**Kick-off: mobile electric patient lift for standing and walking practice**

Our customer runs a chain of rehabilitation clinics. It needs a mobile electric lift that raises a patient from a chair to standing, then carries part of the body weight while he walks. It repairs its own fleet, so its technicians must be able to change worn parts in the clinic with hand tools. We expect 100 a year.

Needs:

- Patient mass 140 kg. The suspension point travels at least from 1,000 to 2,000 mm above the floor, in rooms 2.5 m high. A full raise takes at most 75 s.
- One raise and lowering every half hour, and 15 full raises at full load on one battery charge.
- Loaded at its furthest reach, it stays upright on a 10° forward slope (ISO 10535).
- Hand supports on both sides bear 750 N downward near their front ends. Their middle adjusts by at least 150 mm around a height of 1,000 mm, without tools.
- It passes a 900 mm door opening with the wheels in any position, and is at most 1,600 mm long. The front 500 mm of the base goes under furniture with 140 mm of clearance. The patient's feet have at least 450 mm between the sides of the base.
- Mass 60 kg, since staff load it into vans.
- 24 V, at most 240 W, IP44, electrical safety to IEC 60601-1. It has an emergency stop, and staff can lower a patient without power. Surfaces are wiped with disinfectant daily.

Factory cost should stay under 2,000 euros.

We are a small steel fabrication shop with a sewing room. There is no money for casting or moulding tools, and we have nobody who can take electrical equipment through certification.

## Design

**Where the load hangs**

140 kg is 1,373 N. With 3 kg for whatever spreads the straps, I design for 1,403 N at the suspension point. Forward tipping will set the base, and the lifting moment will set the drive.

A telescopic column with a fixed arm is the first candidate. It needs 1,000 mm of stroke, and its slides carry more than 1 kN m all the way up. A hinged boom needs only plain pins, and a short actuator near its pivot gives a long travel at its tip. At our cost aim the boom wins.

I put the pivot 1,535 mm up and the hanger bolt 1,025 mm from it. A 350 mm stroke swings the boom through about 86°, which takes the hanger from about 835 to 2,230 mm. A straight boom would pass close behind the patient's head. Mine has kinks of 33° and 27°, and the second lies about 150 mm above the straight line from pivot to hanger.

The mast leans back 7°. Upright, it would let the hanger reach 1,040 mm ahead of the cross member. Leaning, it brings that down to 867 mm. The front swivels stand at 950 mm, and with a castor trail of 32 mm the wheels touch at 918 mm, still ahead of the load. Swivels right under the furthest hanger position would put that contact 32 mm behind it.

**The push**

The worst point is the top of the stroke. The load acts 753 mm from the pivot, while the rod's lever has shrunk to 153 mm: (1,403 × 0.753 + 22 N m for the boom) / 0.153 = 7.05 kN. An 8 kN actuator would run at 88%, so I order 10 kN. At 6 mm/s the stroke takes 58 s.

I could build a spindle drive here, but then we would have to certify it. I buy actuator, control box, battery pack and handset as one system to IEC 60601-1. The actuator is self-locking and only pushes, so a boom lowered onto somebody presses only with its own weight and what hangs from it. A collar on the rod, turned by hand, lowers the patient without power.

The control box cuts off at 10 A, so a snagged boom can see the full 10 kN. With the rod's lever at 263 mm that is about 2.6 kN at the hanger, and 1,910 N m at the actuator's lugs. The boom is 40 x 60 x 4 box section in S355 with 10.9 cm³, which gives 175 MPa against a yield of 355. The 10 mm actuator pins see 10,000 / (2 × 78.5) = 64 MPa in double shear.

The mast is 40 x 70 x 4. At the top of its socket the patient's load gives 1,403 × 0.915 = 1,284 N m, or about 95 MPa. Two M10 bolts hold it between 5 mm cheeks. Each cheek has a tail that runs down the back of the cross member, because the cross member's thin top wall alone would give under the mast's pull.

**A base that comes apart**

Legs that spread would let a wide wheelchair in, but they need pivots, a linkage and a lock. Cost and mass decide for fixed legs of 30 x 50 x 4 box section.

Each leg is bolted to a 20 mm end plate with four M8 screws, so it can be replaced. With the patient at full reach, 1,403 × 0.867 / 2 = 608 N m passes through each joint. The screws lie 23 mm from its centre, so each place takes 6.5 kN, far more than an M8's friction holds on painted steel. A 12 mm spring pin round each screw takes the shear, and welded sleeves keep the screws from crushing the leg.

The castors are bought, with 90 mm polyurethane wheels and a rating of 150 kg. A front one carries about 82 kg with the whole patient in the sling, and about 142 kg when he rests part of his weight on one grip instead and the floor is uneven. Their plates lie flush in notches in the legs, which keeps the front of the base low.

**Hand supports that swing**

Each handrail is a 35 x 3 tube that turns on an axle through the mast and rests on a telescopic post. 750 N near the grip's end puts 750 × 867 / 407 = 1.6 kN into the post. The rail has 316 N m at the post, or 142 MPa in the full tube. At the front bracket screw it stays under 200 MPa even if the welded bush there counts for nothing. The axle sees 857 N × 325 mm over 1.53 cm³, about 180 MPa.

The post is bent, so its sliding rod is bent too, by about 200 N m at full extension. That rod is solid 22 mm 42CrMo4, with about 270 MPa at an index hole. It slides in an acetal liner 110 mm long, and a sprung plunger locks it in 25 mm steps. A bronze liner reamed to 25 on the 24.95 axle keeps side play at the grip's end near 1.3 mm.

**From hanger to patient**

An oval link, an eye nut and a cross-pinned swivel bolt carry a spreader bar of 30 x 4 tube. The bolt's hole would weaken the bar at its most loaded place, so a stainless sleeve is welded round it. Hooks at the ends take the sling loops. A loop that goes slack when the patient sits down could work its way off an open hook, so a leaf of 0.5 mm stainless spring strip shuts each mouth from inside. Two M4 screws hold it on a flat at the bar's end. To let a loop in or out it is pressed down by 2 mm, which takes about 8 N at the hook's tip and bends the leaf to about 480 MPa, half its yield. Before release it has to be tried with a slack sling. Four 38 mm straps run down to steel cam buckles on a padded vest, and two 25 mm seat straps pass under the crotch. The plastic buckles only close the vest.

**Making it at 100 a year**

Box section is sawn and mitred, plates are laser-cut, and rails and posts are bent from tube. Sleeves and bushes are turned. The hook latches are cut from spring strip and folded, and go on after the coat. The steel frame pieces go into welding jigs and then to powder coating, with the axle's seats masked. The pin holes in welded pairs of plates are drilled in line after welding, so distortion doesn't misalign them. The end plates are too thick for clean laser work here, so they are plasma-cut, then drilled and tapped. Webbing and pads are hot-cut and sewn.

Control box and battery sit on the back of the mast, behind the load. The actuator's lead goes round into the box from below, and the handset's lead comes down the mast. No cable runs along boom or base. Actuator, handset and charger have differently coded M12 sockets, so they can't be swapped.

Assembly starts with the base and its legs. The mast is bolted in, then the actuator's foot is pinned, the boom hung and the rod pinned. Handrails, posts, electrical units, hanger, bar and vest follow. To change an actuator, a technician supports the boom, unscrews one plug and removes two shoulder screws. A castor hangs on one bolt, and the battery comes off with a thumb screw.

**Check against the brief**

- Payload 140 kg: met by calculation, with the drive at 71% of its rating; a proof test over the whole stroke follows.
- Suspension travel: met, about 835 to 2,230 mm. The raised boom tops out near 2,280 mm, under the ceiling.
- Raise time: met, 58 s at rated speed.
- Duty: met. Up and down take 117 s in 30 min, or 6.5%, against the 10% ordered.
- Fifteen raises: to be tested. At 10 A they take 2.4 Ah of the 5 Ah pack. Lead-acid gives well under its rated capacity at that current, and lowering draws on it too, so the pack's discharge curve has to be checked first.
- 10° forward: to be tested. I estimate 10.3° once the frame's give and bolt play are counted. That margin is small, so the first lift goes on a tilt table.
- 750 N on a grip: met by calculation for rail, axle and post, to be proof-loaded; not yet shown for the castors. If the rest of a 140 kg patient hangs in the sling at full reach, a front castor carries up to about 115 kg, and (140 + 68 + 76) / 2 = 142 kg if the rear wheel behind it lifts on an uneven floor. A rating of 100 kg would miss both, so all four are ordered for 150 kg. That leaves only 5% on an estimated mass, and castors trailing sideways add load, so that case has to be worked out before the rating is fixed. The order also fixes their trail and height: trail costs tilt margin, and only 15 mm is spare under furniture. The supplier still has to confirm that rating in this size.
- Grip height: met, with the middle moving from about 925 to 1,105 mm. The grip tilts by nearly 18° over that range, which is the price of a swinging rail.
- Door: met, 764 mm over the screw heads and 855 mm with castors turned outward.
- Length: met, about 1,400 mm over the castors, and 1,550 mm with the boom at full reach and the spreader bar turned lengthwise.
- Under furniture: met, 125 mm.
- Foot room: met, 545 mm with the front castors turned inward. A wider wheelchair won't fit between the fixed legs.
- Mass: missed. My estimate is about 68 kg; the long legs and the solid post rods add to it. Lighter legs would eat into the tilt margin. Question to the buyer: may staff take off the battery (4 kg) and, with hand tools, the handrails and their posts (14 kg) before loading, which brings the rest to about 50 kg? Each refit then needs fresh thread lock on the rail screws and new lock nuts on the posts.
- 24 V and 240 W: the voltage is met, the power not yet. 24 × 10 = 240 W is right at the limit, and a freshly charged pack gives more than 24 V. The supplier must set the cut-off below 10 A; the drive's 71% load leaves room.
- IP44: to be tested. The units are ordered to IPX4, so the supplier still has to confirm protection against solids.
- IEC 60601-1: to be shown by the supplier's type tests, with the actuator's ratings and outer sizes. These cover the bought units only; the assembled lift has to go to an outside test house.
- Emergency stop and lowering without power: both provided, to be tested under load.
- Disinfectant: to be tested on coating and cloth. The post rods are bare 42CrMo4 and would rust, so they must be plated or changed to a stainless steel of similar strength.
- Repairs with hand tools: met for actuator, castors, legs and electrical units. A handrail's liner is bonded in, so a worn one means changing the whole rail.
- Cost: not costed, so the 2,000 euros are open until the bought parts' prices and our own hours are added up for 100 a year. Fixed legs, stock sections, laser-cut plate and one bought drive system serve it.

design.py (build123d, millimetres) builds the pieces and their assembly, and ends with product, the parts list, where each made piece names the folder of its shop programs. Its other words: bodies: what moves as one, the first standing still; joins: how the copies of a body hold; joints: a tree, each at 0 in the pose drawn; stops: copies that meet at the end of a range; loops: pins that close a linkage; rolls: how it runs on the floor; cables: drawn only; order: each copy with the way it comes from, and how far; show: about six seconds of the product at work; along: threaded on before the wire is fixed; carries: the load of its use; yearly: how many are made in a year; spec: the ratings, loads, sizes and flows of such a product; drives: what moves each axis; tools: tool points with their payload. Part 1 of 3:

FILE: design.py
"""Mobile electric verticalization lift: 140 kg, 24 V. Forward is -y; x runs along the cross member."""
import math
from collections import namedtuple

from build123d import *


LOW = (Align.CENTER, Align.CENTER, Align.MIN)
HIGH = (Align.CENTER, Align.CENTER, Align.MAX)
SIDES = (-1, 1)
UP, DOWN, RIGHT, LEFT, BACK, AHEAD = (0, 0, 1), (0, 0, -1), (1, 0, 0), (-1, 0, 0), (0, 1, 0), (0, -1, 0)
Tube = namedtuple("Tube", "w h wall r start end start_bevel end_bevel")
Bore = namedtuple("Bore", "at along d depth thread pitch point mouth", defaults=(0, 0, False, 0))  # thread: the tapped length; point: it ends in the drill's cone; mouth: across its countersink
PITCH = {2: 0.4, 3: 0.5, 4: 0.7, 5: 0.8, 6: 1, 8: 1.25, 10: 1.5, 12: 1.75}
CLEAR = {2: 2.2, 3: 3.4, 4: 4.5, 5: 5.5, 6: 6.6, 8: 9, 10: 11}


def sin(a):
    return math.sin(math.radians(a))


def cos(a):
    return math.cos(math.radians(a))


def tan(a):
    return math.tan(math.radians(a))


def tapped(at, along, d, depth, thread=None, pitch=None):
    return Bore(at, along, d, depth, thread or depth, pitch or PITCH[d])


def facing(point, z_dir, x_dir=None):
    """A place at point, with the piece's z along z_dir."""
    return Plane(origin=point, x_dir=x_dir, z_dir=z_dir).location


def upright(x):
    """The place of a side plate, whose outline is drawn in y and z and whose thickness runs from x to the right."""
    return Plane.YZ.offset(x).location


def spot(frame, x=0, y=0, z=0):
    return (frame * Pos(x, y, z)).position


def way(frame, direction):
    return spot(frame, *direction) - frame.position


PLATE, CAP_T = 5, 3  # plates that carry load; plates that close a tube
WELD_CHAMFER = 1.5  # holds a seam that is dressed flush
EDGE_BREAK = 0.3  # on the cut edges of a plate that is too long for the tumbler
PIN_D, PIN_HOLE, PIN_L, SHORT_PIN_L = 10, 10.2, 50, 40  # ISO 7379 shoulder screws

# Base
TRACK = 700
FRONT_CASTOR_Y, REAR_CASTOR_Y = -950, 295
CASTOR_PLATE_W, CASTOR_PLATE_T, CASTOR_PLATE_L, CASTOR_SPARE = 45, 10, 95, 42
CASTOR_REACH = 70  # from the swivel to where the leg's end meets the plate's underside
LEG_W, LEG_H, LEG_WALL, LEG_Z, LEG_BEVEL = 30, 50, 4, 94, 27
LEG_RAKE = (LEG_H / 2 - CASTOR_PLATE_T) * tan(LEG_BEVEL)
LEG = Tube(LEG_W, LEG_H, LEG_WALL, 5, -(REAR_CASTOR_Y - CASTOR_REACH - LEG_RAKE), -(FRONT_CASTOR_Y + CASTOR_REACH + LEG_RAKE), -LEG_BEVEL, LEG_BEVEL)
LEG_TOP = LEG_Z + LEG_H / 2
LEG_BOLTS = [(a * 20, b * 12) for a in SIDES for b in SIDES]
LEG_SLEEVE_D, LEG_SLEEVE_BORE = 17, 8.5
SHEAR_PIN_D, SHEAR_PIN_L, SHEAR_PIN_WALL = 12, 16, 1  # a hollow spring pin round each bolt takes the leg's moment
SHEAR_SEAT = SHEAR_PIN_L / 2 + 0.3
CLAMP_T, CLAMP_R, CLAMP_L, CLAMP_GAP = 2, 3, 62, 0.6  # pins and bolts carry the leg; the clamp's lip stays clear of it
CASTOR_Z = LEG_TOP - CASTOR_PLATE_T
LEG_SEATS = (-(REAR_CASTOR_Y - CASTOR_PLATE_L), -(FRONT_CASTOR_Y + CASTOR_PLATE_L))  # beyond these the leg's top is cut away for the castor plates
LEG_CAP_H = round((LEG_H - CASTOR_PLATE_T) / cos(LEG_BEVEL), 1)
WHEEL_D, WHEEL_W, WHEEL_TRAIL, WHEEL_HUB, WHEEL_AXLE = 90, 25, 32, 29, 8
FORK_T, SWIVEL_D, SWIVEL_CUP, SWIVEL_RACE, KING_D = 2.5, 42, 5, 4, 16
CASTOR_TURN = {FRONT_CASTOR_Y: -70, REAR_CASTOR_Y: -90}
CROSS_H, END_PLATE_T, CROSS_HOLE_X = 60, 20, 195
CROSS_TOP = LEG_TOP + CLAMP_T
CROSS_HALF = (TRACK - LEG_W) / 2 - END_PLATE_T
CROSS = Tube(CROSS_H, CROSS_H, 4, 6, -CROSS_HALF, CROSS_HALF, 0, 0)
END_PLATE_HOLES = [tapped((y, z + LEG_Z - CROSS_TOP + CROSS_H / 2, END_PLATE_T), DOWN, 8, END_PLATE_T) for y, z in LEG_BOLTS]
END_PLATE_SEATS = [Bore(hole.at, DOWN, SHEAR_PIN_D, SHEAR_SEAT, point=True) for hole in END_PLATE_HOLES]
CROSS_HOLES = [Bore((0, CROSS_H / 2, s * CROSS_HOLE_X), AHEAD, 9, CROSS.wall + 1) for s in SIDES]  # they also vent the tube for welding

# Mast: lengths run along it from the middle of its foot
MAST_W, MAST_D, MAST_L, MAST_LEAN, MAST_Y = 40, 70, 1365, 7, 12
MAST_TUBE = Tube(MAST_W, MAST_D, 4, 6, 0, MAST_L, MAST_LEAN, 0)
MAST = Pos(0, MAST_Y, CROSS_TOP) * Rot(X=-MAST_LEAN)
MAST_BOLTS, MAST_SLEEVE_D, MAST_SLEEVE_BORE = ((-7, 80), (0, 270)), 16, 10.5  # the lower bolt stands forward, clear of the gussets' welds
SOCKET_GAP, SOCKET_H, SOCKET_FRONT_H = MAST_W + 0.8, 295, 76
SOCKET_TAIL, SOCKET_HEEL_S = 25, 160  # behind the gusset a cheek's rear edge drops plumb from the mast, into a tail that takes the mast's pull to the cross member's back
GUSSET_W, GUSSET_H, GUSSET_Y, GUSSET_LEAN = 28, 198, 24, 11
AXLE_S, AXLE_D, AXLE_FIT = 518, 25, 0.05  # a running fit in the handrails' liners
FOOT_PIN = (-107, 549)  # the actuator's lower pin, in front of and along the mast
BRACKET_FROM, BRACKET_BACK, BRACKET_R = 440, 24, 13
WEB_ANGLE, WEB_L, WEB_S = 38, 64, 494
PIVOT = (-28, 1421)
PIVOT_D, PIVOT_PIN_L, PIVOT_SLEEVE_D, PACKER_T = 12, 60, 22, 2
HEAD_FROM, HEAD_R, HEAD_HALF = 1275, 22, 27
BOX_RAIL_W, BOX_RAIL_FROM, BOX_RAIL_TO = 28, 535, 1150
HANGER_TAB_W, HANGER_TAB_L, HANGER_TAB_S = 26, 135, 1385

# Boom: three lengths of tube, mitred
BOOM_W, BOOM_H, BOOM_WALL, BOOM_R, BOOM_TAIL = 40, 60, 4, 5, 25
ROOT_L, MIDDLE_L, NOSE_L = 215, 560, 340
ROOT_RISE, FIRST_KINK, SECOND_KINK, NOSE_BEVEL = 54, 33, 27, 45
ROOT_TUBE = Tube(BOOM_W, BOOM_H, BOOM_WALL, BOOM_R, -BOOM_TAIL, ROOT_L, 0, FIRST_KINK / 2)
MIDDLE_TUBE = Tube(BOOM_W, BOOM_H, BOOM_WALL, BOOM_R, 0, MIDDLE_L, -FIRST_KINK / 2, SECOND_KINK / 2)
NOSE_TUBE = Tube(BOOM_W, BOOM_H, BOOM_WALL, BOOM_R, 0, NOSE_L - BOOM_H / 2, -SECOND_KINK / 2, NOSE_BEVEL)
ROOT = Pos(spot(MAST, 0, *PIVOT)) * Rot(X=90 - ROOT_RISE)
MIDDLE = ROOT * Pos(Z=ROOT_L) * Rot(X=FIRST_KINK)
NOSE = MIDDLE * Pos(Z=MIDDLE_L) * Rot(X=SECOND_KINK)
ROD_PIN = (-64, 80)  # below and along the boom's middle length
LUG_T, LUG_R, LUG_FROM, LUG_TO = 6, 14, 14, 122
HANGER_PIN = (-20, 328)  # below and along the nose
TIP_CHEEK_L, TIP_CHEEK_R, TIP_PLATE_H = 105, 15, 35
SPACER_D = 22
ROOT_HOLES = [Bore((-BOOM_W / 2, 0, 0), RIGHT, PIVOT_SLEEVE_D, BOOM_W)]
PIVOT_SLEEVE_L, BUSH_D, BUSH_L = 41.2, 14, 12

# Actuator, a bought unit: z runs along the rod from the lower pin, y toward the mast
LOWER_PIN, UPPER_PIN = spot(MAST, 0, *FOOT_PIN), spot(MIDDLE, 0, *ROD_PIN)
ACTUATOR = facing(LOWER_PIN, UPPER_PIN - LOWER_PIN, RIGHT)
PIN_SPAN = (UPPER_PIN - LOWER_PIN).length
STROKE, EXTENDED = 350, 270  # at the lower limit 34 stay open between the rod's collar and the tube's cap, so that no finger is caught
SHELL_X, SHELL_Y, SHELL_Z, SHELL_R, SHELL_EDGE = (-58, 33), (-33, 63), (15, 118), 10, 6
MOTOR_Y, SEAM_Z, MOTOR_BOX_X, MOTOR_BOX_HALF, MOTOR_BOX_R = 30, 55, -121, 32, 16
SHELL_SKIRT, SHELL_LIP, SHELL_BOSS_D, SHELL_BOSS_H = 1.5, 4, 22, 3
SHELL_SCREWS, SHELL_WELL_D, SHELL_WELL_L = [(a * 20, 47) for a in SIDES], 8.4, 10
GLAND_AT, GLAND_L, LEAD_D = (12, 103), 21, 6  # y and z of the lead's way out
EYE_W, EYE_R = 39, 12
EYE_FLANGE, EYE_FLANGE_Z = 56, (20, 28)  # the shells close round it
GUIDE_D, GUIDE_BORE, GUIDE_TOP, GUIDE_BACK, GUIDE_BACK_W = 37, 32, 626, 29, 23
CAP_L, CAP_WALL, CAP_TOP = 50, 1.8, 4
GUIDE_FOOT, GROOVE_IN, GROOVE_W, GROOVE_DEEP = 85, 12, 5, 1  # case and cap each grip the tube by a groove
ROD_D, ROD_PLAY, ROD_EYE_TOP = 25, 0.3, 14
NUT_L, OVERRUN = 60, 1.5  # past a limit switch, the rod's foot lands on the case or under the cap
ROD_FOOT = SHELL_Z[1] + OVERRUN + EXTENDED
CAP_FOOT = ROD_FOOT + NUT_L + STROKE - EXTENDED + OVERRUN
COLLAR_D, COLLAR_L, COLLAR_EDGE, COLLAR_Z = 58, 46, 1.5, round(PIN_SPAN) - 43
FLANGE_D, FLANGE_T = 50, 12  # the collar turns on it

# Handrails and their telescopic posts
RAIL_D, RAIL_WALL, BEND_R = 35, 3, 80
RAIL_BORE = RAIL_D - 2 * RAIL_WALL
RAIL_SLANT, RAIL_SLANT_L, GRIP_RISE, GRIP_L = 52, 450, 1.5, 640
LINER_L, LINER_FLANGE, RAIL_PLAY, AXLE_GROOVE, AXLE_GROOVE_D, AXLE_OUT = 70, 2, 0.2, 62, 18, 73
LINER_D = RAIL_BORE - 0.3  # epoxy fills the gap to the raw tube
BRACKET_FACE = MAST_W / 2 + PLATE
LINER_HOLES = [Bore((-RAIL_D / 2, 0, AXLE_GROOVE - LINER_FLANGE - RAIL_PLAY), RIGHT, 6.2, 7)]  # the rail screw pins the liner too
RAIL_AXIS = spot(MAST, z=AXLE_S)
RAIL_KNEE = RAIL_AXIS + Vector(0, -cos(RAIL_SLANT), sin(RAIL_SLANT)) * RAIL_SLANT_L
GRIP = Pos(RAIL_KNEE) * Rot(X=-GRIP_RISE)
CLEVIS_T, CLEVIS_R, CLEVIS_EAR, CLEVIS_PIN, CLEVIS_L, CLEVIS_SCREWS = 4, 4, 17, 28, 70, 27
CLEVIS_Y, CLEVIS_ALONG = -278, 168
CLEVIS_BUSH_D, CLEVIS_BUSH_L = 12, 10
POST_FOOT = Vector(0, CLEVIS_Y, LEG_TOP + CLEVIS_PIN)
POST_HEAD = spot(GRIP, 0, -CLEVIS_ALONG, -RAIL_D / 2 - CLEVIS_PIN)
POST_Y, POST_TAIL, POST_WASHER_T = -192, 13, 3.2
LOWER_KNEE_Z, LOWER_TOP_Z, UPPER_FOOT_Z, UPPER_KNEE_Z = 295, 372, 490, 715
POST_ROD_D, POST_ROD_L, POST_BUSH_L, POST_BUSH_FLANGE, POST_BUSH_DEEP = 22, 322, 52, 3, 48
POST_COLLAR_D, POST_COLLAR_H, POST_SPIGOT_L, BOSS_D = 40, 26, 84, 18
POST_LINER_D, POST_LINER_BORE = 25, 22.225  # the rod slides in acetal over the collar's whole length
POST_STEP, POST_DOWN, POST_UP, INDEX_D = 25, 2, 3, 6  # at the lowest step a finger still passes under the collar
INDEX_Z = UPPER_FOOT_Z - POST_COLLAR_H / 2
POST_ROD_Z = LOWER_TOP_Z + POST_BUSH_FLANGE - POST_BUSH_DEEP
POST_SET_SCREWS = (12, 34)  # below the lower tube's top
KEYWAY_W, KEYWAY_DEEP = 6.2, 3  # keeps the post from turning and from coming apart
POST_ROD_BREAK = 0.7  # chamfer round the keyway and the index holes, from the rod's crest: they cut neither a finger nor the liner
INDEX_HOLE = INDEX_D + 0.2
INDEX_THREAD, INDEX_TRAVEL, INDEX_NOSE = 20, 6, POST_LINER_D / 2 + 0.2
POST_ROD_HOLES = [Bore((0, -POST_ROD_D / 2, INDEX_Z - POST_ROD_Z + k * POST_STEP), BACK, INDEX_HOLE, 7, mouth=INDEX_HOLE + 2 * POST_ROD_BREAK) for k in range(-POST_DOWN, POST_UP + 1)]
POST_ROD_HOLES += [tapped((-POST_ROD_D / 2, 0, LOWER_TOP_Z - z - POST_ROD_Z), RIGHT, 6, 15, 12) for z in POST_SET_SCREWS]
KEYWAY = (INDEX_Z - POST_ROD_Z - POST_DOWN * POST_STEP, INDEX_Z - POST_ROD_Z + POST_UP * POST_STEP)
POST_BUSH_HOLES = [Bore((-RAIL_BORE / 2, 0, -z), RIGHT, 6.2, 5) for z in POST_SET_SCREWS]
POST_COLLAR_HOLES = [Bore((0, -POST_COLLAR_D / 2, -POST_COLLAR_H / 2), BACK, BOSS_D, 15), tapped((-POST_COLLAR_D / 2, 0, -POST_COLLAR_H / 2), RIGHT, 6, 11)]
POST_LINER_HOLES = [Bore((0, -POST_LINER_D / 2, -POST_COLLAR_H / 2), BACK, INDEX_D + 2, 4), Bore((-POST_LINER_D / 2, 0, -POST_COLLAR_H / 2), RIGHT, 6.2, 4)]
LOWER_POST_PATH = [POST_FOOT - (Vector(0, POST_Y, LOWER_KNEE_Z) - POST_FOOT).normalized() * POST_TAIL, Vector(0, POST_Y, LOWER_KNEE_Z), Vector(0, POST_Y, LOWER_TOP_Z)]
UPPER_POST_PATH = [Vector(0, POST_Y, UPPER_FOOT_Z), Vector(0, POST_Y, UPPER_KNEE_Z), POST_HEAD + (POST_HEAD - Vector(0, POST_Y, UPPER_KNEE_Z)).normalized() * POST_TAIL]
LOWER_POST_HOLES = [Bore(POST_FOOT + Vector(-RAIL_D / 2, 0, 0), RIGHT, PIN_HOLE, RAIL_D), *[Bore((-RAIL_D / 2, POST_Y, LOWER_TOP_Z - z), RIGHT, CLEAR[6], 5) for z in POST_SET_SCREWS]]
UPPER_POST_HOLES = [Bore(POST_HEAD + Vector(-RAIL_D / 2, 0, 0), RIGHT, PIN_HOLE, RAIL_D)]
LEG_HOLES = [*[Bore((-LEG_W / 2, z, y), RIGHT, LEG_SLEEVE_D, LEG_W) for y, z in LEG_BOLTS],
             *[Bore((0, LEG_H / 2, -CLEVIS_Y + s * CLEVIS_SCREWS), AHEAD, CLEVIS_BUSH_D, LEG_WALL + 1) for s in SIDES]]

# Hanger and spreader bar
LINK_L, LINK_WIRE, LINK_R, LINK_GAP, LINK_NUT_L = 66, 7, 11.5, 9, 16
RING_OUTER, RING_INNER, RING_COLLAR = 36, 20, 20  # the sizes of DIN 582 M8
SWIVEL_PIN_L, SLEEVE_D, SLEEVE_L, SLEEVE_FLATS, THRUST_WASHER_T = 40, 39, 36, 36, 1.5
SLEEVE_PLAY = 0.5  # a side: the sleeve passes over the bar's bend, and is welded on with the bar lying in it
LOCK_PIN_D, LOCK_PIN_L, LOCK_PIN_Z = 2.5, 16, 6.5  # through the eye nut and the swivel bolt's thread
HANGER = spot(NOSE, 0, *HANGER_PIN)
RING_TOP = HANGER.Z + PIN_D / 2 - (LINK_L - 2 * LINK_WIRE) + (RING_OUTER - RING_INNER) / 2
RING_SEAT = RING_TOP - RING_OUTER
BAR_Z, BAR_TURN = RING_SEAT - SWIVEL_PIN_L + THRUST_WASHER_T + SLEEVE_FLATS / 2 - SLEEVE_PLAY, -12
VEST = Pos(0, HANGER.Y, 0) * Rot(Z=BAR_TURN)
BAR = VEST * Pos(Z=BAR_Z)
BAR_D, BAR_WALL, BAR_KNEE, BAR_DROOP, BAR_ARM, BAR_R, FOAM_D, FOAM_SHORT = 30, 4, 120, 26, 158, 300, 36, 42
BAR_END = Pos(X=BAR_KNEE) * Rot(Y=BAR_DROOP) * Pos(X=BAR_ARM)
BAR_PATH = [Vector(-BAR_END.position.X, 0, BAR_END.position.Z), Vector(-BAR_KNEE, 0, 0), Vector(BAR_KNEE, 0, 0), BAR_END.position]
BAR_HOLES = [Bore((0, 0, SLEEVE_D / 2), DOWN, PIN_HOLE, SLEEVE_D)]
HOOK_D, HOOK_R, HOOK_LEG, HOOK_OUT, HOOK_TURN = 10, 25, 44, 14, 218
HOOK = BAR_END * Pos(HOOK_OUT, 0, HOOK_R - (BAR_D + HOOK_D) / 2)  # the middle of the hook's curl
LATCH_W, LATCH_T, LATCH_BACK, LATCH_FLAT, LATCH_SCREWS = 10, 0.5, 40, 1, (5, 14)
LATCH_RUNS = [(19, 15.5, 2), (29, 0, 0)]  # from its flat on the bar up to the inside of the hook's tip
LATCH = BAR_END * Pos(-LATCH_BACK, 0, BAR_D / 2 - LATCH_FLAT)
BAR_HOLES += [tapped(spot(Rot(Z=a) * LATCH, x, 0, LATCH_FLAT), way(Rot(Z=a) * LATCH, DOWN), 4, 6) for a in (180, 0) for x in LATCH_SCREWS]

# Vest and straps: heights are above the floor
WEBBING_T, PAD_T, BAND_W, STRAP_W, LOOP_W = 1.5, 5, 25, 38, 20
VEST_HALF_D, VEST_R, CHEST_HALF_W, HIP_HALF_W = 70, 36, 108, 118
CHEST_Z, CHEST_LOBE_Z, CHEST_GAP, LOBE_R, CHEST_FOOT_R, SEAM_IN = (712, 850), 922, 18, 30, 16, 8
HIP_Z, HIP_GAP, HIP_END_R = (604, 700), 92, 34
CHEST_BANDS, TOP_BAND_Z, HIP_BANDS, BAND_GAP = (745, 814), 880, (606, 694), 36
CROTCH_W, CROTCH_Z, CROTCH_R, CROTCH_TOP = 90, 556, 34, 650
VEST_STRAP_X, VEST_STRAP_Z, STRAP_END_Z, STRAP_KNEE_Z = 62, (HIP_BANDS[0] - BAND_W / 2, 760), 815, 935
ADJUSTER_L, EYE_BEND, EYE_SEAM, SHORT_SEAM = 68, 2, 57, 34
TAIL_FROM, TAIL_JOG, STRAP_TAIL, HEM_L = 22, 30, 135, 20  # below its buckle a sling strap steps out over the bands, and ends in a stop that is folded twice and sewn
SEAT_TILT, SEAT_R, TAB_L, SEAT_BUCKLE_L = 8, 34, 72, 44  # two straps of 10 kN webbing run from the front to the rear cam buckles, under the crotch
LOCK_RUN, BAND_RISE, BAND_STEP, BAND_TAIL = 9, 45, 8, 38  # a band's end passes under the buckle's locking bar, and lies on over the straps
HOOK_LOOP_R, HOOK_LOOP_L, HOOK_LOOP_SEAM = 5.2, 200, 70
STRAP_R = HOOK_LOOP_R + WEBBING_T
LOOP_TAIL, LOOP_R, LOOP_LEG, LOOP_LIFT, RUNG_AT = 35, 30, 135, 20, 75
BUCKLE_FACE = VEST_HALF_D + 3 * WEBBING_T  # from the vest's middle to the back of a steel buckle
STRAP_FACE = BUCKLE_FACE + 2 * EYE_BEND + WEBBING_T + 0.2  # and to the inside of a sling strap
HOOK_AT = spot(Pos(Z=BAR_Z) * HOOK)
STRAP_TILT = math.degrees(math.atan2(HOOK_AT.X - VEST_STRAP_X, HOOK_AT.Z - STRAP_END_Z + ADJUSTER_L))
SEAT_Z = STRAP_END_Z - ADJUSTER_L * cos(STRAP_TILT)  # the cam buckles' lower bars
SEAT_X = HOOK_AT.X - (HOOK_AT.Z - SEAT_Z) * tan(STRAP_TILT)
STRAP_APEX = math.sqrt((HOOK_R - HOOK_D / 2) ** 2 - (LOOP_W / 2) ** 2) + HOOK_LOOP_R  # below the middle of the hook's curl

# Control box and battery pack, bought units: x toward the stop button, y up along the mast, z away from it
BOX_W, BOX_D, BOX_R, BOX_EDGE, LID_T, BOX_SEAM = 104, 81, 10, 6, 4, 0.4
CONTROL_L, CONTROL_S, BATTERY_L, BOX_GAP = 276, 672, 260, 4
BATTERY_S = CONTROL_S + (CONTROL_L + BATTERY_L) / 2 + BOX_GAP
CONTROL, BATTERY = [MAST * facing((0, MAST_D / 2 + CAP_T, s), BACK, LEFT) for s in (CONTROL_S, BATTERY_S)]
BOX_MOUNTS, THUMB_Y, LUG_H = (-100, 100), BATTERY_L / 2 + 20, 68
BOX_WELL_D = 24  # the two fixing screws lie in wells, outside the sealed room
STUD_Y, STUD_D, STUD_L, STUD_HEAD, STUD_DROP = BATTERY_L / 2 + 57, 7, 5, 11, 14  # the pack hooks on a stud before its plug enters
HANDLE_W, HANDLE_H, HANDLE_BAR, HANDLE_T = 90, 40, 12, 14  # the carrying handle's opening
STOP_AT, STOP_WELL = (100, 40), 34  # y and z
STOP_BOSS, STOP_BOSS_Y, STOP_BOSS_H = (64, 46), 96, 5  # the button stands in the well of an oval boss
STOP_D, STOP_BEZEL_H, STOP_STEM_D, STOP_STEM_L, STOP_TRAVEL = 30, 7, 18, 10, 6
FITTING_D, DOCK_D, DOCK_L, PEG_D, PEG_L = 22, 10, 8, 7.6, 7  # sockets, buttons, lamp and the battery's dock
SOCKETS_X, SOCKET_Z, SOCKET_L, DOCK_AT, PEGS = (-27, 0, 27), 36, 9, (-14, 52), (-28, 28)
PEG_Z, PAD_X, PAD_Z = 22, 28, 64
BUTTONS, LAMP_AT = [(-20, 40), (20, 40)], (-20, 80)
BOX_RAIL_SCREWS = [CONTROL_S + y for y in BOX_MOUNTS] + [BATTERY_S + y for y in (THUMB_Y, STUD_Y)]
BOX_THREAD_L = CAP_T + MAST_TUBE.wall  # one thread, cut after welding through the rail and the mast's wall
BOX_RAIL_HOLES = [tapped((0, s, CAP_T), DOWN, 5, BOX_THREAD_L) for s in BOX_RAIL_SCREWS]
MAST_THREADS = [tapped((0, MAST_D / 2 + CAP_T, s), AHEAD, 5, BOX_THREAD_L) for s in BOX_RAIL_SCREWS]
HANDSET_W, HANDSET_L, HANDSET_T = 56, 175, 20
MAST_HOLES = [*[Bore((-MAST_W / 2, *bolt), RIGHT, MAST_SLEEVE_D, MAST_W) for bolt in MAST_BOLTS], Bore((-MAST_W / 2, 0, AXLE_S), RIGHT, AXLE_D, MAST_W)]


# Shapes that several pieces share

def drill(holes):
    """Takes the holes out of the piece that is being built. A thread is drawn at its major diameter."""
    for hole in holes:
        with Locations(facing(hole.at, hole.along)):
            Cylinder((hole.d - hole.pitch) / 2, hole.depth, align=LOW, mode=Mode.SUBTRACT)
            if hole.thread:
                Cylinder(hole.d / 2, hole.thread, align=LOW, mode=Mode.SUBTRACT)
            if hole.point:
                with Locations((0, 0, hole.depth)):
                    Cone(hole.d / 2, 0, hole.d / 2 / tan(59), align=LOW, mode=Mode.SUBTRACT)
            if hole.mouth:
                Cone(hole.mouth / 2, 0, hole.mouth / 2, align=LOW, mode=Mode.SUBTRACT)


def box_tube(t, holes=()):
    """A sawn length of box section along z; a bevel moves its end by tan x y."""
    with BuildPart() as tube:
        with BuildSketch(Plane.XY.offset(t.start - t.h)):
            RectangleRounded(t.w, t.h, t.r)
            RectangleRounded(t.w - 2 * t.wall, t.h - 2 * t.wall, t.r - t.wall, mode=Mode.SUBTRACT)
        extrude(amount=t.end - t.start + 2 * t.h)
        split(bisect_by=Plane((0, 0, t.start), z_dir=(0, -sin(t.start_bevel), cos(t.start_bevel))), keep=Keep.TOP)
        split(bisect_by=Plane((0, 0, t.end), z_dir=(0, -sin(t.end_bevel), cos(t.end_bevel))), keep=Keep.BOTTOM)
        drill(holes)
    return tube.part


def bent_tube(corners, radius, d, bore, holes=()):
    with BuildPart() as tube:
        with BuildLine() as path:
            FilletPolyline(*corners, radius=radius)
        with BuildSketch(Plane(corners[0], z_dir=corners[1] - corners[0])):
            Circle(d / 2)
            Circle(bore / 2, mode=Mode.SUBTRACT)
        sweep(path=path.wire())
        drill(holes)
    return tube.part


def turned(outer, inner=None, holes=()):
    """A round piece about z. outer and inner: corners (diameter, z), each from the bottom to the top."""
    inner = inner or [(0, outer[0][1]), (0, outer[-1][1])]
    with BuildPart() as piece:
        with BuildSketch(Plane.XZ):
            Polygon(*[(d / 2, z) for d, z in outer + inner[::-1]], align=None)
        revolve(axis=Axis.Z)
        drill(holes)
    return piece.part


def chamfered(d, z0, z1, c=0.5):
    """The corners of one diameter with both ends broken; a negative c is for a bore."""
    return [(d - 2 * c, z0), (d, z0 + abs(c)), (d, z1 - abs(c)), (d - 2 * c, z1)]


def fold(length, angle, radius, t):
    """From the start of a run of strip to the end of the bend that follows it."""
    centre = radius + t if angle > 0 else -radius
    return Pos(length, 0, centre) * Rot(Y=-angle) * Pos(Z=-centre)


def ribbon(runs, t):
    """The side view of a bent strip, in the plane XZ. It starts along x with its underside on z = 0.
    runs: (straight length, angle that it then folds up by, inside radius)."""
    sides, frame = {0: [], t: []}, Location()
    for length, angle, radius in runs:
        for z, edges in sides.items():
            edges.append(Edge.make_line(spot(frame, z=z), spot(frame, length, 0, z)))
            if angle:
                centre = radius + t if angle > 0 else -radius
                edges.append(Edge.make_three_point_arc(*[spot(frame * Pos(length, 0, centre) * Rot(Y=-angle * part), z=z - centre) for part in (0, 0.5, 1)]))
        frame *= fold(length, angle, radius, t)
    ends = [Edge.make_line(sides[0][k] @ -k, sides[t][k] @ -k) for k in (0, -1)]
    return Face(Wire(sides[0] + sides[t] + ends))


def rounded_plate(w, h, t, r):
    with BuildPart() as plate:
        with BuildSketch():
            RectangleRounded(w, h, r)
        extrude(amount=t)
    return plate.part


def tangent(point, centre, r, side):
    """Where a line from point touches the circle; side 1 leaves the circle on its left."""
    dx, dy = point[0] - centre[0], point[1] - centre[1]
    a = math.degrees(math.atan2(dy, dx) + side * math.acos(r / math.hypot(dx, dy)))
    return centre[0] + r * cos(a), centre[1] + r * sin(a)


def eared(corners, centre, r):
    """An outline through corners, counterclockwise, that closes round an ear of radius r."""
    with BuildSketch() as outline:
        with BuildLine():
            onto, off = tangent(corners[-1], centre, r, 1), tangent(corners[0], centre, r, -1)
            Polyline(off, *corners, onto)
            TangentArc(onto, off, tangent=Vector(onto) - Vector(corners[-1]))
        make_face()
    return outline.sketch


def mast_point(y, s):
    """y and z of a point of the mast."""
    p = spot(MAST, 0, y, s)
    return p.Y, p.Z


# Base

def make_cross_member():
    return box_tube(CROSS, CROSS_HOLES)


def make_cross_end_plate():
    with BuildPart() as plate:
        with BuildSketch():
            RectangleRounded(CROSS_H, CROSS_H, CROSS.r)
        extrude(amount=END_PLATE_T)
        drill(END_PLATE_HOLES + END_PLATE_SEATS)
    return plate.part


def make_socket_cheek():
    """Saddles the cross member and leans with the mast. Its outline is drawn sharp, without the EDGE_BREAK on both faces."""
    bottom, half = CROSS_TOP - CROSS_H, CROSS_H / 2
    heel = mast_point(MAST_D / 2, SOCKET_HEEL_S)
    with BuildPart() as cheek:
        with BuildSketch() as outline:
            Polygon((-half, CROSS_TOP), (half, CROSS_TOP), (half, bottom), (half + SOCKET_TAIL, bottom), (heel[0], CROSS_TOP), heel,
                    mast_point(MAST_D / 2, SOCKET_H), mast_point(-MAST_D / 2 + 2, SOCKET_H), (-half, bottom + SOCKET_FRONT_H), align=None)
            fillet(outline.vertices().sort_by(Axis.Y)[-2:], 10)
            with Locations(*[mast_point(*bolt) for bolt in MAST_BOLTS]):
                Circle(CLEAR[10] / 2, mode=Mode.SUBTRACT)
        extrude(amount=PLATE)
    return cheek.part


def make_socket_front():
    return rounded_plate(SOCKET_GAP + 2 * PLATE, SOCKET_FRONT_H, PLATE, 2)


def make_socket_gusset():
    with BuildPart() as gusset:
        with BuildSketch():
            Polygon((0, 0), (GUSSET_W, 0), (GUSSET_W, 10), (PLATE, GUSSET_H), (0, GUSSET_H), align=None)
        extrude(amount=PLATE)
    return gusset.part


def make_leg():
    with BuildPart() as leg:
        add(box_tube(LEG, LEG_HOLES))
        for seat, align in zip(LEG_SEATS, (Align.MAX, Align.MIN)):
            with Locations((0, LEG_H / 2, seat)):
                Box(LEG_W, CASTOR_PLATE_T, CASTOR_PLATE_L, align=(Align.CENTER, Align.MAX, align), mode=Mode.SUBTRACT)
    return leg.part


def make_leg_cap():
    return rounded_plate(LEG_W, LEG_CAP_H, CAP_T, 4)


LEG_SLEEVE = chamfered(LEG_SLEEVE_D - 0.2, 0, LEG_W, WELD_CHAMFER), chamfered(LEG_SLEEVE_BORE, 0, LEG_W, -0.3)
LEG_SLEEVE_SEAT = [Bore((0, 0, 0), UP, SHEAR_PIN_D, SHEAR_SEAT, point=True)]


def make_leg_sleeve():
    """Keeps the bolt from crushing the leg"""
    return turned(*LEG_SLEEVE, LEG_SLEEVE_SEAT)


def make_castor_plate():
    """The swivel axis is at the origin. Toward +x it lies at its full width on the leg's walls, flush with the leg's top, and is welded all round."""
    with BuildPart() as plate:
        with BuildSketch() as outline:
            Rectangle(CASTOR_PLATE_L, CASTOR_PLATE_W, align=(Align.MIN, Align.CENTER))
            fillet(outline.vertices().group_by(Axis.X)[-1], 3)
            Circle(CASTOR_PLATE_W / 2)
            with Locations((0, 0), (CASTOR_SPARE, 0)):
                Circle(CLEAR[10] / 2, mode=Mode.SUBTRACT)
        extrude(amount=CASTOR_PLATE_T)
    return plate.part


CLAMP_RUNS = [(LEG_H + CLAMP_GAP - CLAMP_R, 90, CLAMP_R), (LEG_W - CLAMP_R - 1.5, 0, 0)]


def make_leg_clamp():
    """Lies under the heads of the four leg bolts, and covers the joint."""
    with BuildPart() as clamp:
        extrude(ribbon(CLAMP_RUNS, CLAMP_T), amount=CLAMP_L / 2, both=True)
        with Locations(*[(LEG_H / 2 + z, y) for y, z in LEG_BOLTS]):
            Cylinder(CLEAR[8] / 2, CLAMP_T, align=LOW, mode=Mode.SUBTRACT)
    return clamp.part


AXLE_DROP = WHEEL_D / 2 - CASTOR_Z
CROWN_Z = -SWIVEL_CUP - 0.2 - SWIVEL_RACE
KING_L = SWIVEL_CUP + SWIVEL_RACE + FORK_T + 4


def make_castor_head():
    with BuildPart() as head:
        Cylinder(SWIVEL_D / 2 - 3, SWIVEL_CUP, align=HIGH)
        fillet(head.edges().sort_by(Axis.Z)[-1], SWIVEL_CUP / 2)
        Cylinder(KING_D / 2, KING_L, align=HIGH)
        with Locations((0, 0, CROWN_Z - FORK_T - 0.2)):
            Cylinder(KING_D / 2 + 2.5, 2, align=HIGH)  # the king pin's riveted collar
        Cylinder(5, KING_L, align=HIGH, mode=Mode.SUBTRACT)
    return head.part


def make_castor_fork(brake=False):
    top = CROWN_Z
    with BuildPart() as fork:
        with Locations((0, 0, top)):
            Cone(SWIVEL_D / 2 - 2, SWIVEL_D / 2 - 5, SWIVEL_RACE, align=LOW)  # the pressed ball race
        with BuildSketch(Plane.XY.offset(top)):
            Circle(SWIVEL_D / 2)
            Rectangle(SWIVEL_D * 0.9, WHEEL_HUB + 2 * FORK_T)
        extrude(amount=-FORK_T)
        for s in SIDES:
            with BuildSketch(Plane.XZ.offset(s * (WHEEL_HUB + FORK_T) / 2)):
                add(eared([(SWIVEL_D * 0.45, top), (-SWIVEL_D * 0.35, top), (-SWIVEL_D * 0.3, top - 28)], (WHEEL_TRAIL, AXLE_DROP), 9))
            extrude(amount=FORK_T / 2, both=True)
        if brake:  # the pedal is drawn released and in one with the fork
            with BuildSketch(Plane.XZ):
                Polygon((14, top - FORK_T), (56, top - 7), (74, top - 14), (74, top - 11), (56, top - 4), (18, top), (14, top), align=None)
            extrude(amount=WHEEL_HUB / 2, both=True)
        with Locations(facing((WHEEL_TRAIL, 0, AXLE_DROP), BACK)):
            Cylinder(6, WHEEL_HUB + 2 * FORK_T + 6)
            Cylinder(6, WHEEL_HUB, mode=Mode.SUBTRACT)
            Cylinder(WHEEL_AXLE / 2, WHEEL_HUB)
        Cylinder(KING_D / 2 + 0.1, KING_L, align=HIGH, mode=Mode.SUBTRACT)
    return fork.part


def make_castor_wheel():
    """A rounded tread on a raised rim, and a dished web that swells toward the hub."""
    half, tread, rim = WHEEL_W / 2, WHEEL_D / 2 - 7, WHEEL_D / 2 - 10
    with BuildPart() as wheel:
        with BuildSketch(Plane.XY.shift_origin((WHEEL_TRAIL, 0, 0)).offset(AXLE_DROP)) as section:
            with BuildLine():
                side = Polyline((WHEEL_AXLE / 2 + 0.1, 0), (WHEEL_AXLE / 2 + 0.1, WHEEL_HUB / 2 - 0.2), (8, WHEEL_HUB / 2 - 0.2), (11, half - 3), (rim - 4, half - 7),
                                (rim, half + 0.5), (tread - 0.5, half + 0.5), (tread, half - 1), (tread + 0.5, half), (WHEEL_D / 2, half), (WHEEL_D / 2, 0))
                mirror(side, Plane.XZ)
            make_face()
            fillet(section.vertices().group_by(Axis.X)[-1].sort_by(Axis.Y)[::2], 6)
        revolve(axis=Axis((WHEEL_TRAIL, 0, AXLE_DROP), BACK))
    return wheel.part


# Mast

def make_mast():
    return box_tube(MAST_TUBE, MAST_HOLES + MAST_THREADS)


def make_mast_cap():
    return rounded_plate(MAST_W, MAST_D, CAP_T, MAST_TUBE.r)


MAST_SLEEVE = chamfered(MAST_SLEEVE_D - 0.2, 0, MAST_W, WELD_CHAMFER), chamfered(MAST_SLEEVE_BORE, 0, MAST_W, -0.5)


def make_mast_sleeve():
    """Keeps the bolt from crushing the mast"""
    return turned(*MAST_SLEEVE)


def make_head_packer():
    """Sets the cheeks wide enough for the boom to pass"""
    return rounded_plate(2 * HEAD_HALF + 4, MAST_L - HEAD_FROM + 4, PACKER_T, 8)


def make_head_cheek():
    with BuildPart() as cheek:
        with BuildSketch() as outline:
            add(eared([(-HEAD_HALF, MAST_L - 20), (-HEAD_HALF, HEAD_FROM), (HEAD_HALF, HEAD_FROM), (HEAD_HALF, MAST_L + 30)], PIVOT, HEAD_R))
            fillet(outline.vertices().group_by(Axis.Y)[0], 8)
            fillet(outline.vertices().group_by(Axis.X)[-1].sort_by(Axis.Y)[-1], 30)
            with Locations(PIVOT):
                Circle((PIVOT_D + 0.2) / 2, mode=Mode.SUBTRACT)
        extrude(amount=PLATE)
    return cheek.part


def make_bracket_plate():
    """Carries the actuator's foot, and doubles the mast where the handrail axle passes through it."""
    with BuildPart() as plate:
        with BuildSketch() as outline:
            add(eared([(-MAST_D / 2 - 4, WEB_S - 10), (-MAST_D / 2 + 8, BRACKET_FROM), (BRACKET_BACK, BRACKET_FROM + 40), (BRACKET_BACK, FOOT_PIN[1] + 2)], FOOT_PIN, BRACKET_R))
            fillet(outline.vertices().group_by(Axis.X)[-1], 8)
            fillet(outline.vertices().sort_by(Axis.Y)[0], 6)
            with Locations(FOOT_PIN):
                Circle(PIN_HOLE / 2, mode=Mode.SUBTRACT)
            with Locations((0, AXLE_S)):
                Circle(AXLE_D / 2 + 0.1, mode=Mode.SUBTRACT)
        extrude(amount=PLATE)
    return plate.part


def make_bracket_web():
    return rounded_plate(MAST_W, WEB_L, CAP_T, 1)


AXLE_SEAT = AXLE_D - AXLE_FIT
AXLE_HALF = [(AXLE_SEAT, BRACKET_FACE + AXLE_GROOVE - 3.2), (AXLE_GROOVE_D, BRACKET_FACE + AXLE_GROOVE - 3.2), (AXLE_GROOVE_D, BRACKET_FACE + AXLE_GROOVE + 3.2),
             (AXLE_SEAT, BRACKET_FACE + AXLE_GROOVE + 3.2), (AXLE_SEAT, BRACKET_FACE + AXLE_OUT - 1), (AXLE_SEAT - 2, BRACKET_FACE + AXLE_OUT)]
RAIL_AXLE = [(d, -z) for d, z in AXLE_HALF[::-1]] + AXLE_HALF


def make_rail_axle():
    """Both handrails plug onto it; a screw in each runs free in its groove and keeps the rail on"""
    return turned(RAIL_AXLE)


def make_box_rail():
    with BuildPart() as rail:
        with BuildSketch():
            with Locations((0, BOX_RAIL_FROM)):
                RectangleRounded(BOX_RAIL_W, BOX_RAIL_TO - BOX_RAIL_FROM, 6, align=(Align.CENTER, Align.MIN))
        extrude(amount=CAP_T)
        drill(BOX_RAIL_HOLES)
    return rail.part


def make_handset_tab():
    return rounded_plate(HANGER_TAB_W, HANGER_TAB_L, CAP_T, 3)


# Boom

def make_boom_root():
    return box_tube(ROOT_TUBE, ROOT_HOLES)


def make_boom_middle():
    return box_tube(MIDDLE_TUBE)


def make_boom_nose():
    return box_tube(NOSE_TUBE)


def make_boom_cap():
    return rounded_plate(BOOM_W, BOOM_H, CAP_T, ROOT_TUBE.r)


PIVOT_SLEEVE = chamfered(PIVOT_SLEEVE_D - 0.2, 0, PIVOT_SLEEVE_L), chamfered(BUSH_D, 0, PIVOT_SLEEVE_L, -0.5)


def make_pivot_sleeve():
    return turned(*PIVOT_SLEEVE)


def make_pivot_bush():
    """Steel-backed PTFE bush 12 x 14 x 12; its flange lies on z = 0."""
    return turned([(BUSH_D - 0.5, 1 - BUSH_L), (BUSH_D, 1.6 - BUSH_L), (BUSH_D, 0), (20, 0), (20, 1)], chamfered(PIVOT_D + 0.04, 1 - BUSH_L, 1, -0.3))


def make_boom_lug():
    with BuildPart() as lug:
        with BuildSketch():
            add(eared([(-BOOM_H / 2 - 4, LUG_FROM), (-BOOM_H / 2, LUG_FROM), (-BOOM_H / 2, LUG_TO)], ROD_PIN, LUG_R))
            with Locations(ROD_PIN):
                Circle(PIN_HOLE / 2, mode=Mode.SUBTRACT)
        extrude(amount=LUG_T)
    return lug.part


def make_tip_cheek():
    top, end, back = BOOM_H / 2, NOSE_L + CAP_T, NOSE_L - TIP_CHEEK_L
    with BuildPart() as cheek:
        with BuildSketch() as outline:
            Polygon((-BOOM_H / 2 - 2, back), (top, back), (top, end), (HANGER_PIN[0] - TIP_CHEEK_R - 3, end), align=None)
            fillet(outline.vertices().sort_by(Axis.X)[0], TIP_CHEEK_R)
            fillet(outline.vertices().group_by(Axis.Y)[0], 4)
            with Locations(HANGER_PIN):
                Circle(PIN_HOLE / 2, mode=Mode.SUBTRACT)
        extrude(amount=PLATE)
    return cheek.part


def make_tip_plate():
    return rounded_plate(BOOM_W, TIP_PLATE_H, CAP_T, 2)


SPACER_L = (BOOM_W - LINK_WIRE) / 2 - 0.3
HANGER_SPACER = chamfered(SPACER_D, 0, SPACER_L, 1), chamfered(PIN_HOLE, 0, SPACER_L, -0.5)


def make_hanger_spacer():
    return turned(*HANGER_SPACER)


# Hanger and spreader bar

LINK_STRAIGHT = LINK_L - LINK_WIRE - 2 * LINK_R


def make_hanger_link():
    """Stands in the plane XZ; the gap that its nut closes is toward +x."""
    with BuildPart() as link:
        with BuildLine(Plane.XZ) as wire:
            half = LINK_STRAIGHT / 2
            Line((LINK_R, LINK_GAP / 2), (LINK_R, half))
            CenterArc((0, half), LINK_R, 0, 180)
            Line((-LINK_R, half), (-LINK_R, -half))
            CenterArc((0, -half), LINK_R, 180, 180)
            Line((LINK_R, -half), (LINK_R, -LINK_GAP / 2))
        with BuildSketch(Plane((LINK_R, 0, LINK_GAP / 2))):
            Circle(LINK_WIRE / 2)
        sweep(path=wire.wire())
        with Locations((LINK_R, 0, -LINK_NUT_L / 2)):
            Cylinder(LINK_WIRE / 2 + 1, 2, align=HIGH)  # the shoulder that the nut is tightened against
    return link.part


def make_hanger_link_nut():
    with BuildPart() as nut:
        with BuildSketch():
            RegularPolygon(5.5, 6, major_radius=False, rotation=30)
            Circle(LINK_WIRE / 2, mode=Mode.SUBTRACT)
        extrude(amount=LINK_NUT_L / 2, both=True)
    return nut.part


def make_eye_nut():
    wire = (RING_OUTER - RING_INNER) / 2
    with BuildPart() as nut:
        Cone(RING_COLLAR / 2, RING_COLLAR / 2 - 2, 11, align=LOW)
        with Locations(facing((0, 0, RING_OUTER / 2), BACK)):
            Torus((RING_OUTER - wire) / 2, wire / 2)
        Cylinder(4, 14, align=LOW, mode=Mode.SUBTRACT)
        drill([Bore((0, -RING_COLLAR / 2, LOCK_PIN_Z), BACK, LOCK_PIN_D, RING_COLLAR)])
    return nut.part


def make_swivel_bolt():
    """Screwed home in the eye nut, then drilled and pinned together with it."""
    with BuildPart() as bolt:
        add(make_shoulder_screw(PIN_D, SWIVEL_PIN_L))
        drill([Bore((0, -PIN_D / 2, -LOCK_PIN_Z), BACK, LOCK_PIN_D, PIN_D)])
    return bolt.part


def make_spreader_bar():
    with BuildPart() as bar:
        add(bent_tube(BAR_PATH, BAR_R, BAR_D, BAR_D - 2 * BAR_WALL, BAR_HOLES))
        with Locations(*[half * LATCH * Pos(X=-1) for half in HALVES]):  # the flats that the latches lie on
            Box(LATCH_BACK + 5, BAR_D, BAR_D, align=(Align.MIN, Align.CENTER, Align.MIN), mode=Mode.SUBTRACT)
    return bar.part


BAR_SLEEVE = chamfered(SLEEVE_D, -SLEEVE_L / 2, SLEEVE_L / 2), chamfered(BAR_D + 2 * SLEEVE_PLAY, -SLEEVE_L / 2, SLEEVE_L / 2, -0.5)


def make_bar_sleeve():
    """Welded round the bar at both ends, it carries the moment past the swivel's hole; its lower flat lies on the thrust washer."""
    with BuildPart() as sleeve:
        add(turned(*BAR_SLEEVE))
        Box(SLEEVE_D, SLEEVE_FLATS, SLEEVE_L, mode=Mode.INTERSECT)
        with Locations(facing((0, 0, 0), BACK)):
            Cylinder(PIN_HOLE / 2, SLEEVE_D, mode=Mode.SUBTRACT)
    return sleeve.part


def make_bar_hook():
    with BuildPart() as hook:
        with BuildLine(Plane.XZ) as path:
            Line((-HOOK_LEG, -HOOK_R), (0, -HOOK_R))
            CenterArc((0, 0), HOOK_R, -90, HOOK_TURN)
        with BuildSketch(Plane((-HOOK_LEG, 0, -HOOK_R), z_dir=RIGHT)):
            Circle(HOOK_D / 2)
        sweep(path=path.wire())
        chamfer(hook.faces().filter_by(GeomType.PLANE).edges(), 1)
    return hook.part


def make_hook_latch():
    """A leaf of spring strip, drawn just clear of the hook's tip. It opens only inward, when it is pressed down."""
    reach = spot(fold(*LATCH_RUNS[0], LATCH_T), LATCH_RUNS[1][0]).X
    with BuildPart() as latch:
        extrude(ribbon(LATCH_RUNS, LATCH_T), amount=LATCH_W, both=True)
        with BuildSketch():
            with Locations((reach / 2, 0)):
                RectangleRounded(reach - 1, LATCH_W, 3)
        extrude(amount=LATCH_W, both=True, mode=Mode.INTERSECT)
        with Locations(*[(x, 0) for x in LATCH_SCREWS]):
            Cylinder(CLEAR[4] / 2, LATCH_T, align=LOW, mode=Mode.SUBTRACT)
    return latch.part


def make_bar_foam():
    """Drawn with its slit closed"""
    return bent_tube([Vector(SLEEVE_L / 2 + 4, 0, 0), BAR_PATH[2], spot(BAR_END, -FOAM_SHORT)], BAR_R, FOAM_D, BAR_D)


def make_tube_plug(d, bore):
    with BuildPart() as plug:
        Cylinder(d / 2, 4, align=LOW)
        fillet(plug.edges().sort_by(Axis.Z)[-1], 3)
        Cylinder(bore / 2 - 1.2, 14, align=HIGH)
        with Locations(*[(0, 0, -z) for z in (4, 8, 12)]):
            Cone(bore / 2 - 0.5, bore / 2 + 0.3, 1.4)  # ribs that the tube presses back
        Cylinder(bore / 2 - 3.5, 14, align=HIGH, mode=Mode.SUBTRACT)
    return plug.part


# Handrails and posts

def rail_path(side):
    out = Vector(side * TRACK / 2, 0, 0)
    return [RAIL_AXIS + Vector(side * (BRACKET_FACE + LINER_FLANGE + RAIL_PLAY), 0, 0), RAIL_AXIS + out, RAIL_KNEE + out, spot(GRIP, 0, -GRIP_L) + out]


def rail_holes(side):
    return [tapped(RAIL_AXIS + Vector(side * (BRACKET_FACE + AXLE_GROOVE), RAIL_D / 2, 0), AHEAD, 6, 5),
            *[Bore(spot(GRIP, side * TRACK / 2, -CLEVIS_ALONG + s * CLEVIS_SCREWS, -RAIL_D / 2), way(GRIP, UP), CLEVIS_BUSH_D, 6) for s in SIDES]]


def make_handrail(side):
    return bent_tube(rail_path(side), BEND_R, RAIL_D, RAIL_BORE, rail_holes(side))


RAIL_LINER = ([(RAIL_D, -LINER_FLANGE), (RAIL_D, 0), (LINER_D, 0), (LINER_D, LINER_L - 1), (LINER_D - 0.8, LINER_L)],
              [(AXLE_D + 4, -LINER_FLANGE), (AXLE_D, 0), (AXLE_D, LINER_L - 0.5), (AXLE_D + 1, LINER_L)])


def make_rail_liner():
    """Bonded into the raw tube and reamed, so that the grip's end has under 3 of side play"""
    return turned(*RAIL_LINER, LINER_HOLES)


CLEVIS_FLAT = CLEVIS_PIN - CLEVIS_T - CLEVIS_R
CLEVIS_FLOOR = PIN_L - 2 * (CLEVIS_T + CLEVIS_R)

CLEVIS_RUNS = [(CLEVIS_FLAT + CLEVIS_EAR, 90, CLEVIS_R), (CLEVIS_FLOOR, 90, CLEVIS_R), (CLEVIS_FLAT + CLEVIS_EAR, 0, 0)]
CLEVIS_START = Pos(-PIN_L / 2, 0, CLEVIS_PIN + CLEVIS_EAR) * Rot(Y=90)


def make_post_clevis():
    with BuildPart() as clevis:
        extrude(CLEVIS_START * ribbon(CLEVIS_RUNS, CLEVIS_T), amount=CLEVIS_L / 2, both=True)
        with BuildSketch(Plane.YZ):
            half, shoulder = CLEVIS_L / 2, CLEVIS_T + CLEVIS_R + 2
            add(eared([(-half, shoulder), (-half, 0), (half, 0), (half, shoulder)], (0, CLEVIS_PIN), CLEVIS_EAR))
            with Locations((0, CLEVIS_PIN)):
                Circle(PIN_HOLE / 2, mode=Mode.SUBTRACT)
        extrude(amount=PIN_L, both=True, mode=Mode.INTERSECT)
        with Locations(*[(0, s * CLEVIS_SCREWS) for s in SIDES]):
            Cylinder(CLEAR[6] / 2, CLEVIS_T, align=LOW, mode=Mode.SUBTRACT)
    return clevis.part


CLEVIS_BUSH = chamfered(CLEVIS_BUSH_D - 0.2, -CLEVIS_BUSH_L, 0, WELD_CHAMFER)
CLEVIS_BUSH_HOLES = [tapped((0, 0, 0), DOWN, 6, CLEVIS_BUSH_L)]


def make_clevis_bush():
    """Gives a clevis screw its length of thread in the tube's thin wall, and the clevis a flat seat"""
    return turned(CLEVIS_BUSH, None, CLEVIS_BUSH_HOLES)


POST_WASHER = chamfered(30, 0, POST_WASHER_T, 0.4), chamfered(PIN_HOLE, 0, POST_WASHER_T, -0.4)


def make_post_washer():
    return turned(*POST_WASHER)


def make_lower_post():
    return bent_tube(LOWER_POST_PATH, BEND_R, RAIL_D, RAIL_BORE, LOWER_POST_HOLES)


def make_upper_post():
    return bent_tube(UPPER_POST_PATH, BEND_R, RAIL_D, RAIL_BORE, UPPER_POST_HOLES)


POST_BUSH = ([(RAIL_BORE - 2.3, -POST_BUSH_L), (RAIL_BORE - 0.3, 1 - POST_BUSH_L), (RAIL_BORE - 0.3, 0), (RAIL_D - 1, 0), (RAIL_D - 1, POST_BUSH_FLANGE - 1), (RAIL_D - 3, POST_BUSH_FLANGE)],
             [(12, -POST_BUSH_L), (12, POST_BUSH_FLANGE - POST_BUSH_DEEP), (POST_ROD_D + 0.15, POST_BUSH_FLANGE - POST_BUSH_DEEP), (POST_ROD_D + 0.15, POST_BUSH_FLANGE - 0.5), (POST_ROD_D + 1.15, POST_BUSH_FLANGE)])


def make_post_bush():
    return turned(*POST_BUSH, POST_BUSH_HOLES)


POST_ROD = chamfered(POST_ROD_D, 0, POST_ROD_L, 1)


def make_post_rod():
    with BuildPart() as rod:
        add(turned(POST_ROD))
        for width, depth, taper in ((KEYWAY_W, KEYWAY_DEEP, 0), (KEYWAY_W + 2 * POST_ROD_BREAK, 2 * POST_ROD_BREAK, 45)):  # the keyway, and its chamfer
            with BuildSketch(Plane.YZ.offset(-POST_ROD_D / 2)):
                with Locations((0, sum(KEYWAY) / 2)):
                    SlotCenterToCenter(KEYWAY[1] - KEYWAY[0], width, rotation=90)
            extrude(amount=depth, taper=taper, mode=Mode.SUBTRACT)
        drill(POST_ROD_HOLES)
    return rod.part


POST_COLLAR = ([*chamfered(POST_COLLAR_D, -POST_COLLAR_H, 0, 1), (RAIL_BORE - 0.3, 0), (RAIL_BORE - 0.3, POST_SPIGOT_L - 1), (RAIL_BORE - 2.3, POST_SPIGOT_L)],
               chamfered(POST_LINER_D, -POST_COLLAR_H, POST_SPIGOT_L, -0.5))


def make_post_collar():
    return turned(*POST_COLLAR, POST_COLLAR_HOLES)


POST_LINER = chamfered(POST_LINER_D - 0.1, -POST_COLLAR_H, POST_SPIGOT_L, 0.3), chamfered(POST_LINER_BORE, -POST_COLLAR_H, POST_SPIGOT_L, -0.5)


def make_post_liner():
    """Slips into the collar after the coat; the stop screw passes through it and keeps it there."""
    return turned(*POST_LINER, POST_LINER_HOLES)


INDEX_BOSS = chamfered(BOSS_D - 0.2, -INDEX_THREAD, 0), [(12, -INDEX_THREAD), (12, 0)]


def make_index_boss():
    return turned(*INDEX_BOSS)


def make_index_body():
    with BuildPart() as body:
        Cylinder(6, INDEX_THREAD, align=HIGH)
        chamfer(body.edges().group_by(Axis.Z)[0], 0.9)
        with BuildSketch():
            RegularPolygon(7, 6, major_radius=False)
        extrude(amount=7)
        Cylinder(INDEX_D / 2 + 0.03, 4 * INDEX_THREAD, mode=Mode.SUBTRACT)
    return body.part


def make_index_knob():
    low, r, high = 7.3, 12.5, 24
    with BuildPart() as knob:
        with Locations((0, 0, -INDEX_THREAD - INDEX_TRAVEL)):
            Cylinder(INDEX_D / 2, INDEX_THREAD + INDEX_TRAVEL + low + 1, align=LOW)
        chamfer(knob.edges().group_by(Axis.Z)[0], 0.5)
        with BuildSketch(Plane.XZ):
            with BuildLine():
                neck = Spline((0.62 * r, low), (0.94 * r, low + 0.55 * high), tangents=((-0.1, 1), (1, 0.9)))
                rim = ThreePointArc(neck @ 1, (r, low + 0.65 * high), (0.93 * r, low + 0.76 * high))
                crown = Spline(rim @ 1, (0, low + high), tangents=((-0.6, 0.5), (-1, 0)))
                Polyline(crown @ 1, (0, low), neck @ 0)
            make_face()
        revolve(axis=Axis.Z)
    return knob.part


# Actuator. It is bought whole: motor, gearing, spindle, nuts, brake and switches are left undrawn

def block(xs, ys, zs, r, edge=0):
    """A block between the given limits, with upright corners of radius r and its other edges rounded by edge."""
    with BuildPart() as solid:
        with BuildSketch(Plane.XY.offset(zs[0])):
            with Locations((sum(xs) / 2, sum(ys) / 2)):
                RectangleRounded(xs[1] - xs[0], ys[1] - ys[0], r)
        extrude(amount=zs[1] - zs[0])
        if edge:
            fillet(solid.edges().filter_by(Plane.XY), edge)
    return solid.part


def shell_body(grow=0, zs=None):
    """The gear box and the motor box beside it; with zs, only a band of their outline between these heights."""
    def wider(limits):
        return limits[0] - grow, limits[1] + grow
    motor_y, motor_z = (MOTOR_Y - MOTOR_BOX_HALF, MOTOR_Y + MOTOR_BOX_HALF), (SEAM_Z - MOTOR_BOX_HALF, SEAM_Z + MOTOR_BOX_HALF)
    with BuildPart() as body:
        add(block(wider((MOTOR_BOX_X, 0)), wider(motor_y), zs or motor_z, SHELL_R - 2 + grow, 0 if zs else SHELL_EDGE - 1))
        if not zs:  # the motor box's top falls away at its end
            with BuildSketch(Plane.XZ) as side:
                with Locations((MOTOR_BOX_X - 0.2, motor_z[1] + 0.2)):
                    Rectangle(-2 * MOTOR_BOX_X, 3 * MOTOR_BOX_HALF, align=(Align.MIN, Align.MAX))
                fillet(side.vertices().group_by(Axis.X)[0].sort_by(Axis.Y)[-1], MOTOR_BOX_R)
            extrude(amount=2 * motor_y[1], both=True, mode=Mode.INTERSECT)
        add(block(wider(SHELL_X), wider(SHELL_Y), zs or SHELL_Z, SHELL_R + grow, 0 if zs else SHELL_EDGE))
    return body.part


def hexagon(across, low, high):
    with BuildPart() as prism:
        with BuildSketch(Plane.XY.offset(low)):
            RegularPolygon(across / 2, 6, major_radius=False)
        extrude(amount=high - low)
        add(turned(chamfered(1.16 * across, low, high, 0.06 * across)), mode=Mode.INTERSECT)
    return prism.part


def cable_gland():
    """The case's face is z = 0."""
    with BuildPart() as gland:
        Cylinder(7.2, GLAND_L, align=LOW)
        fillet(gland.edges().group_by(Axis.Z)[-1], 3.2)
        add([hexagon(15, 1, 5), hexagon(15, 6, 13.5)])
        Cylinder(LEAD_D / 2, GLAND_L, align=LOW, mode=Mode.SUBTRACT)
    return gland.part


def make_actuator_case():
    """Two shells with a lapped seam, the wells of their screws, and the lead's gland. They hold the rear eye and the guide tube."""
    top = SHELL_Z[1] + SHELL_BOSS_H
    with BuildPart() as case:
        add(shell_body())
        add(shell_body(SHELL_SKIRT, (SEAM_Z - SHELL_LIP / 2, SEAM_Z + SHELL_LIP / 2)))
        with Locations(*[(x, y, top) for x, y in SHELL_SCREWS]):
            Cylinder(SHELL_BOSS_D / 2, SHELL_BOSS_H + SHELL_EDGE, align=HIGH)  # rims round the screws' wells
        fillet(case.edges().group_by(Axis.Z)[-1], 1.5)
        drill([Bore((x, y, z), along, SHELL_WELL_D, SHELL_WELL_L) for x, y in SHELL_SCREWS for z, along in ((top, DOWN), (SHELL_Z[0], UP))])
        add(facing((SHELL_X[0], *GLAND_AT), LEFT, BACK) * cable_gland())
        add([make_rear_eye(), make_guide_tube()], mode=Mode.SUBTRACT)
    return case.part
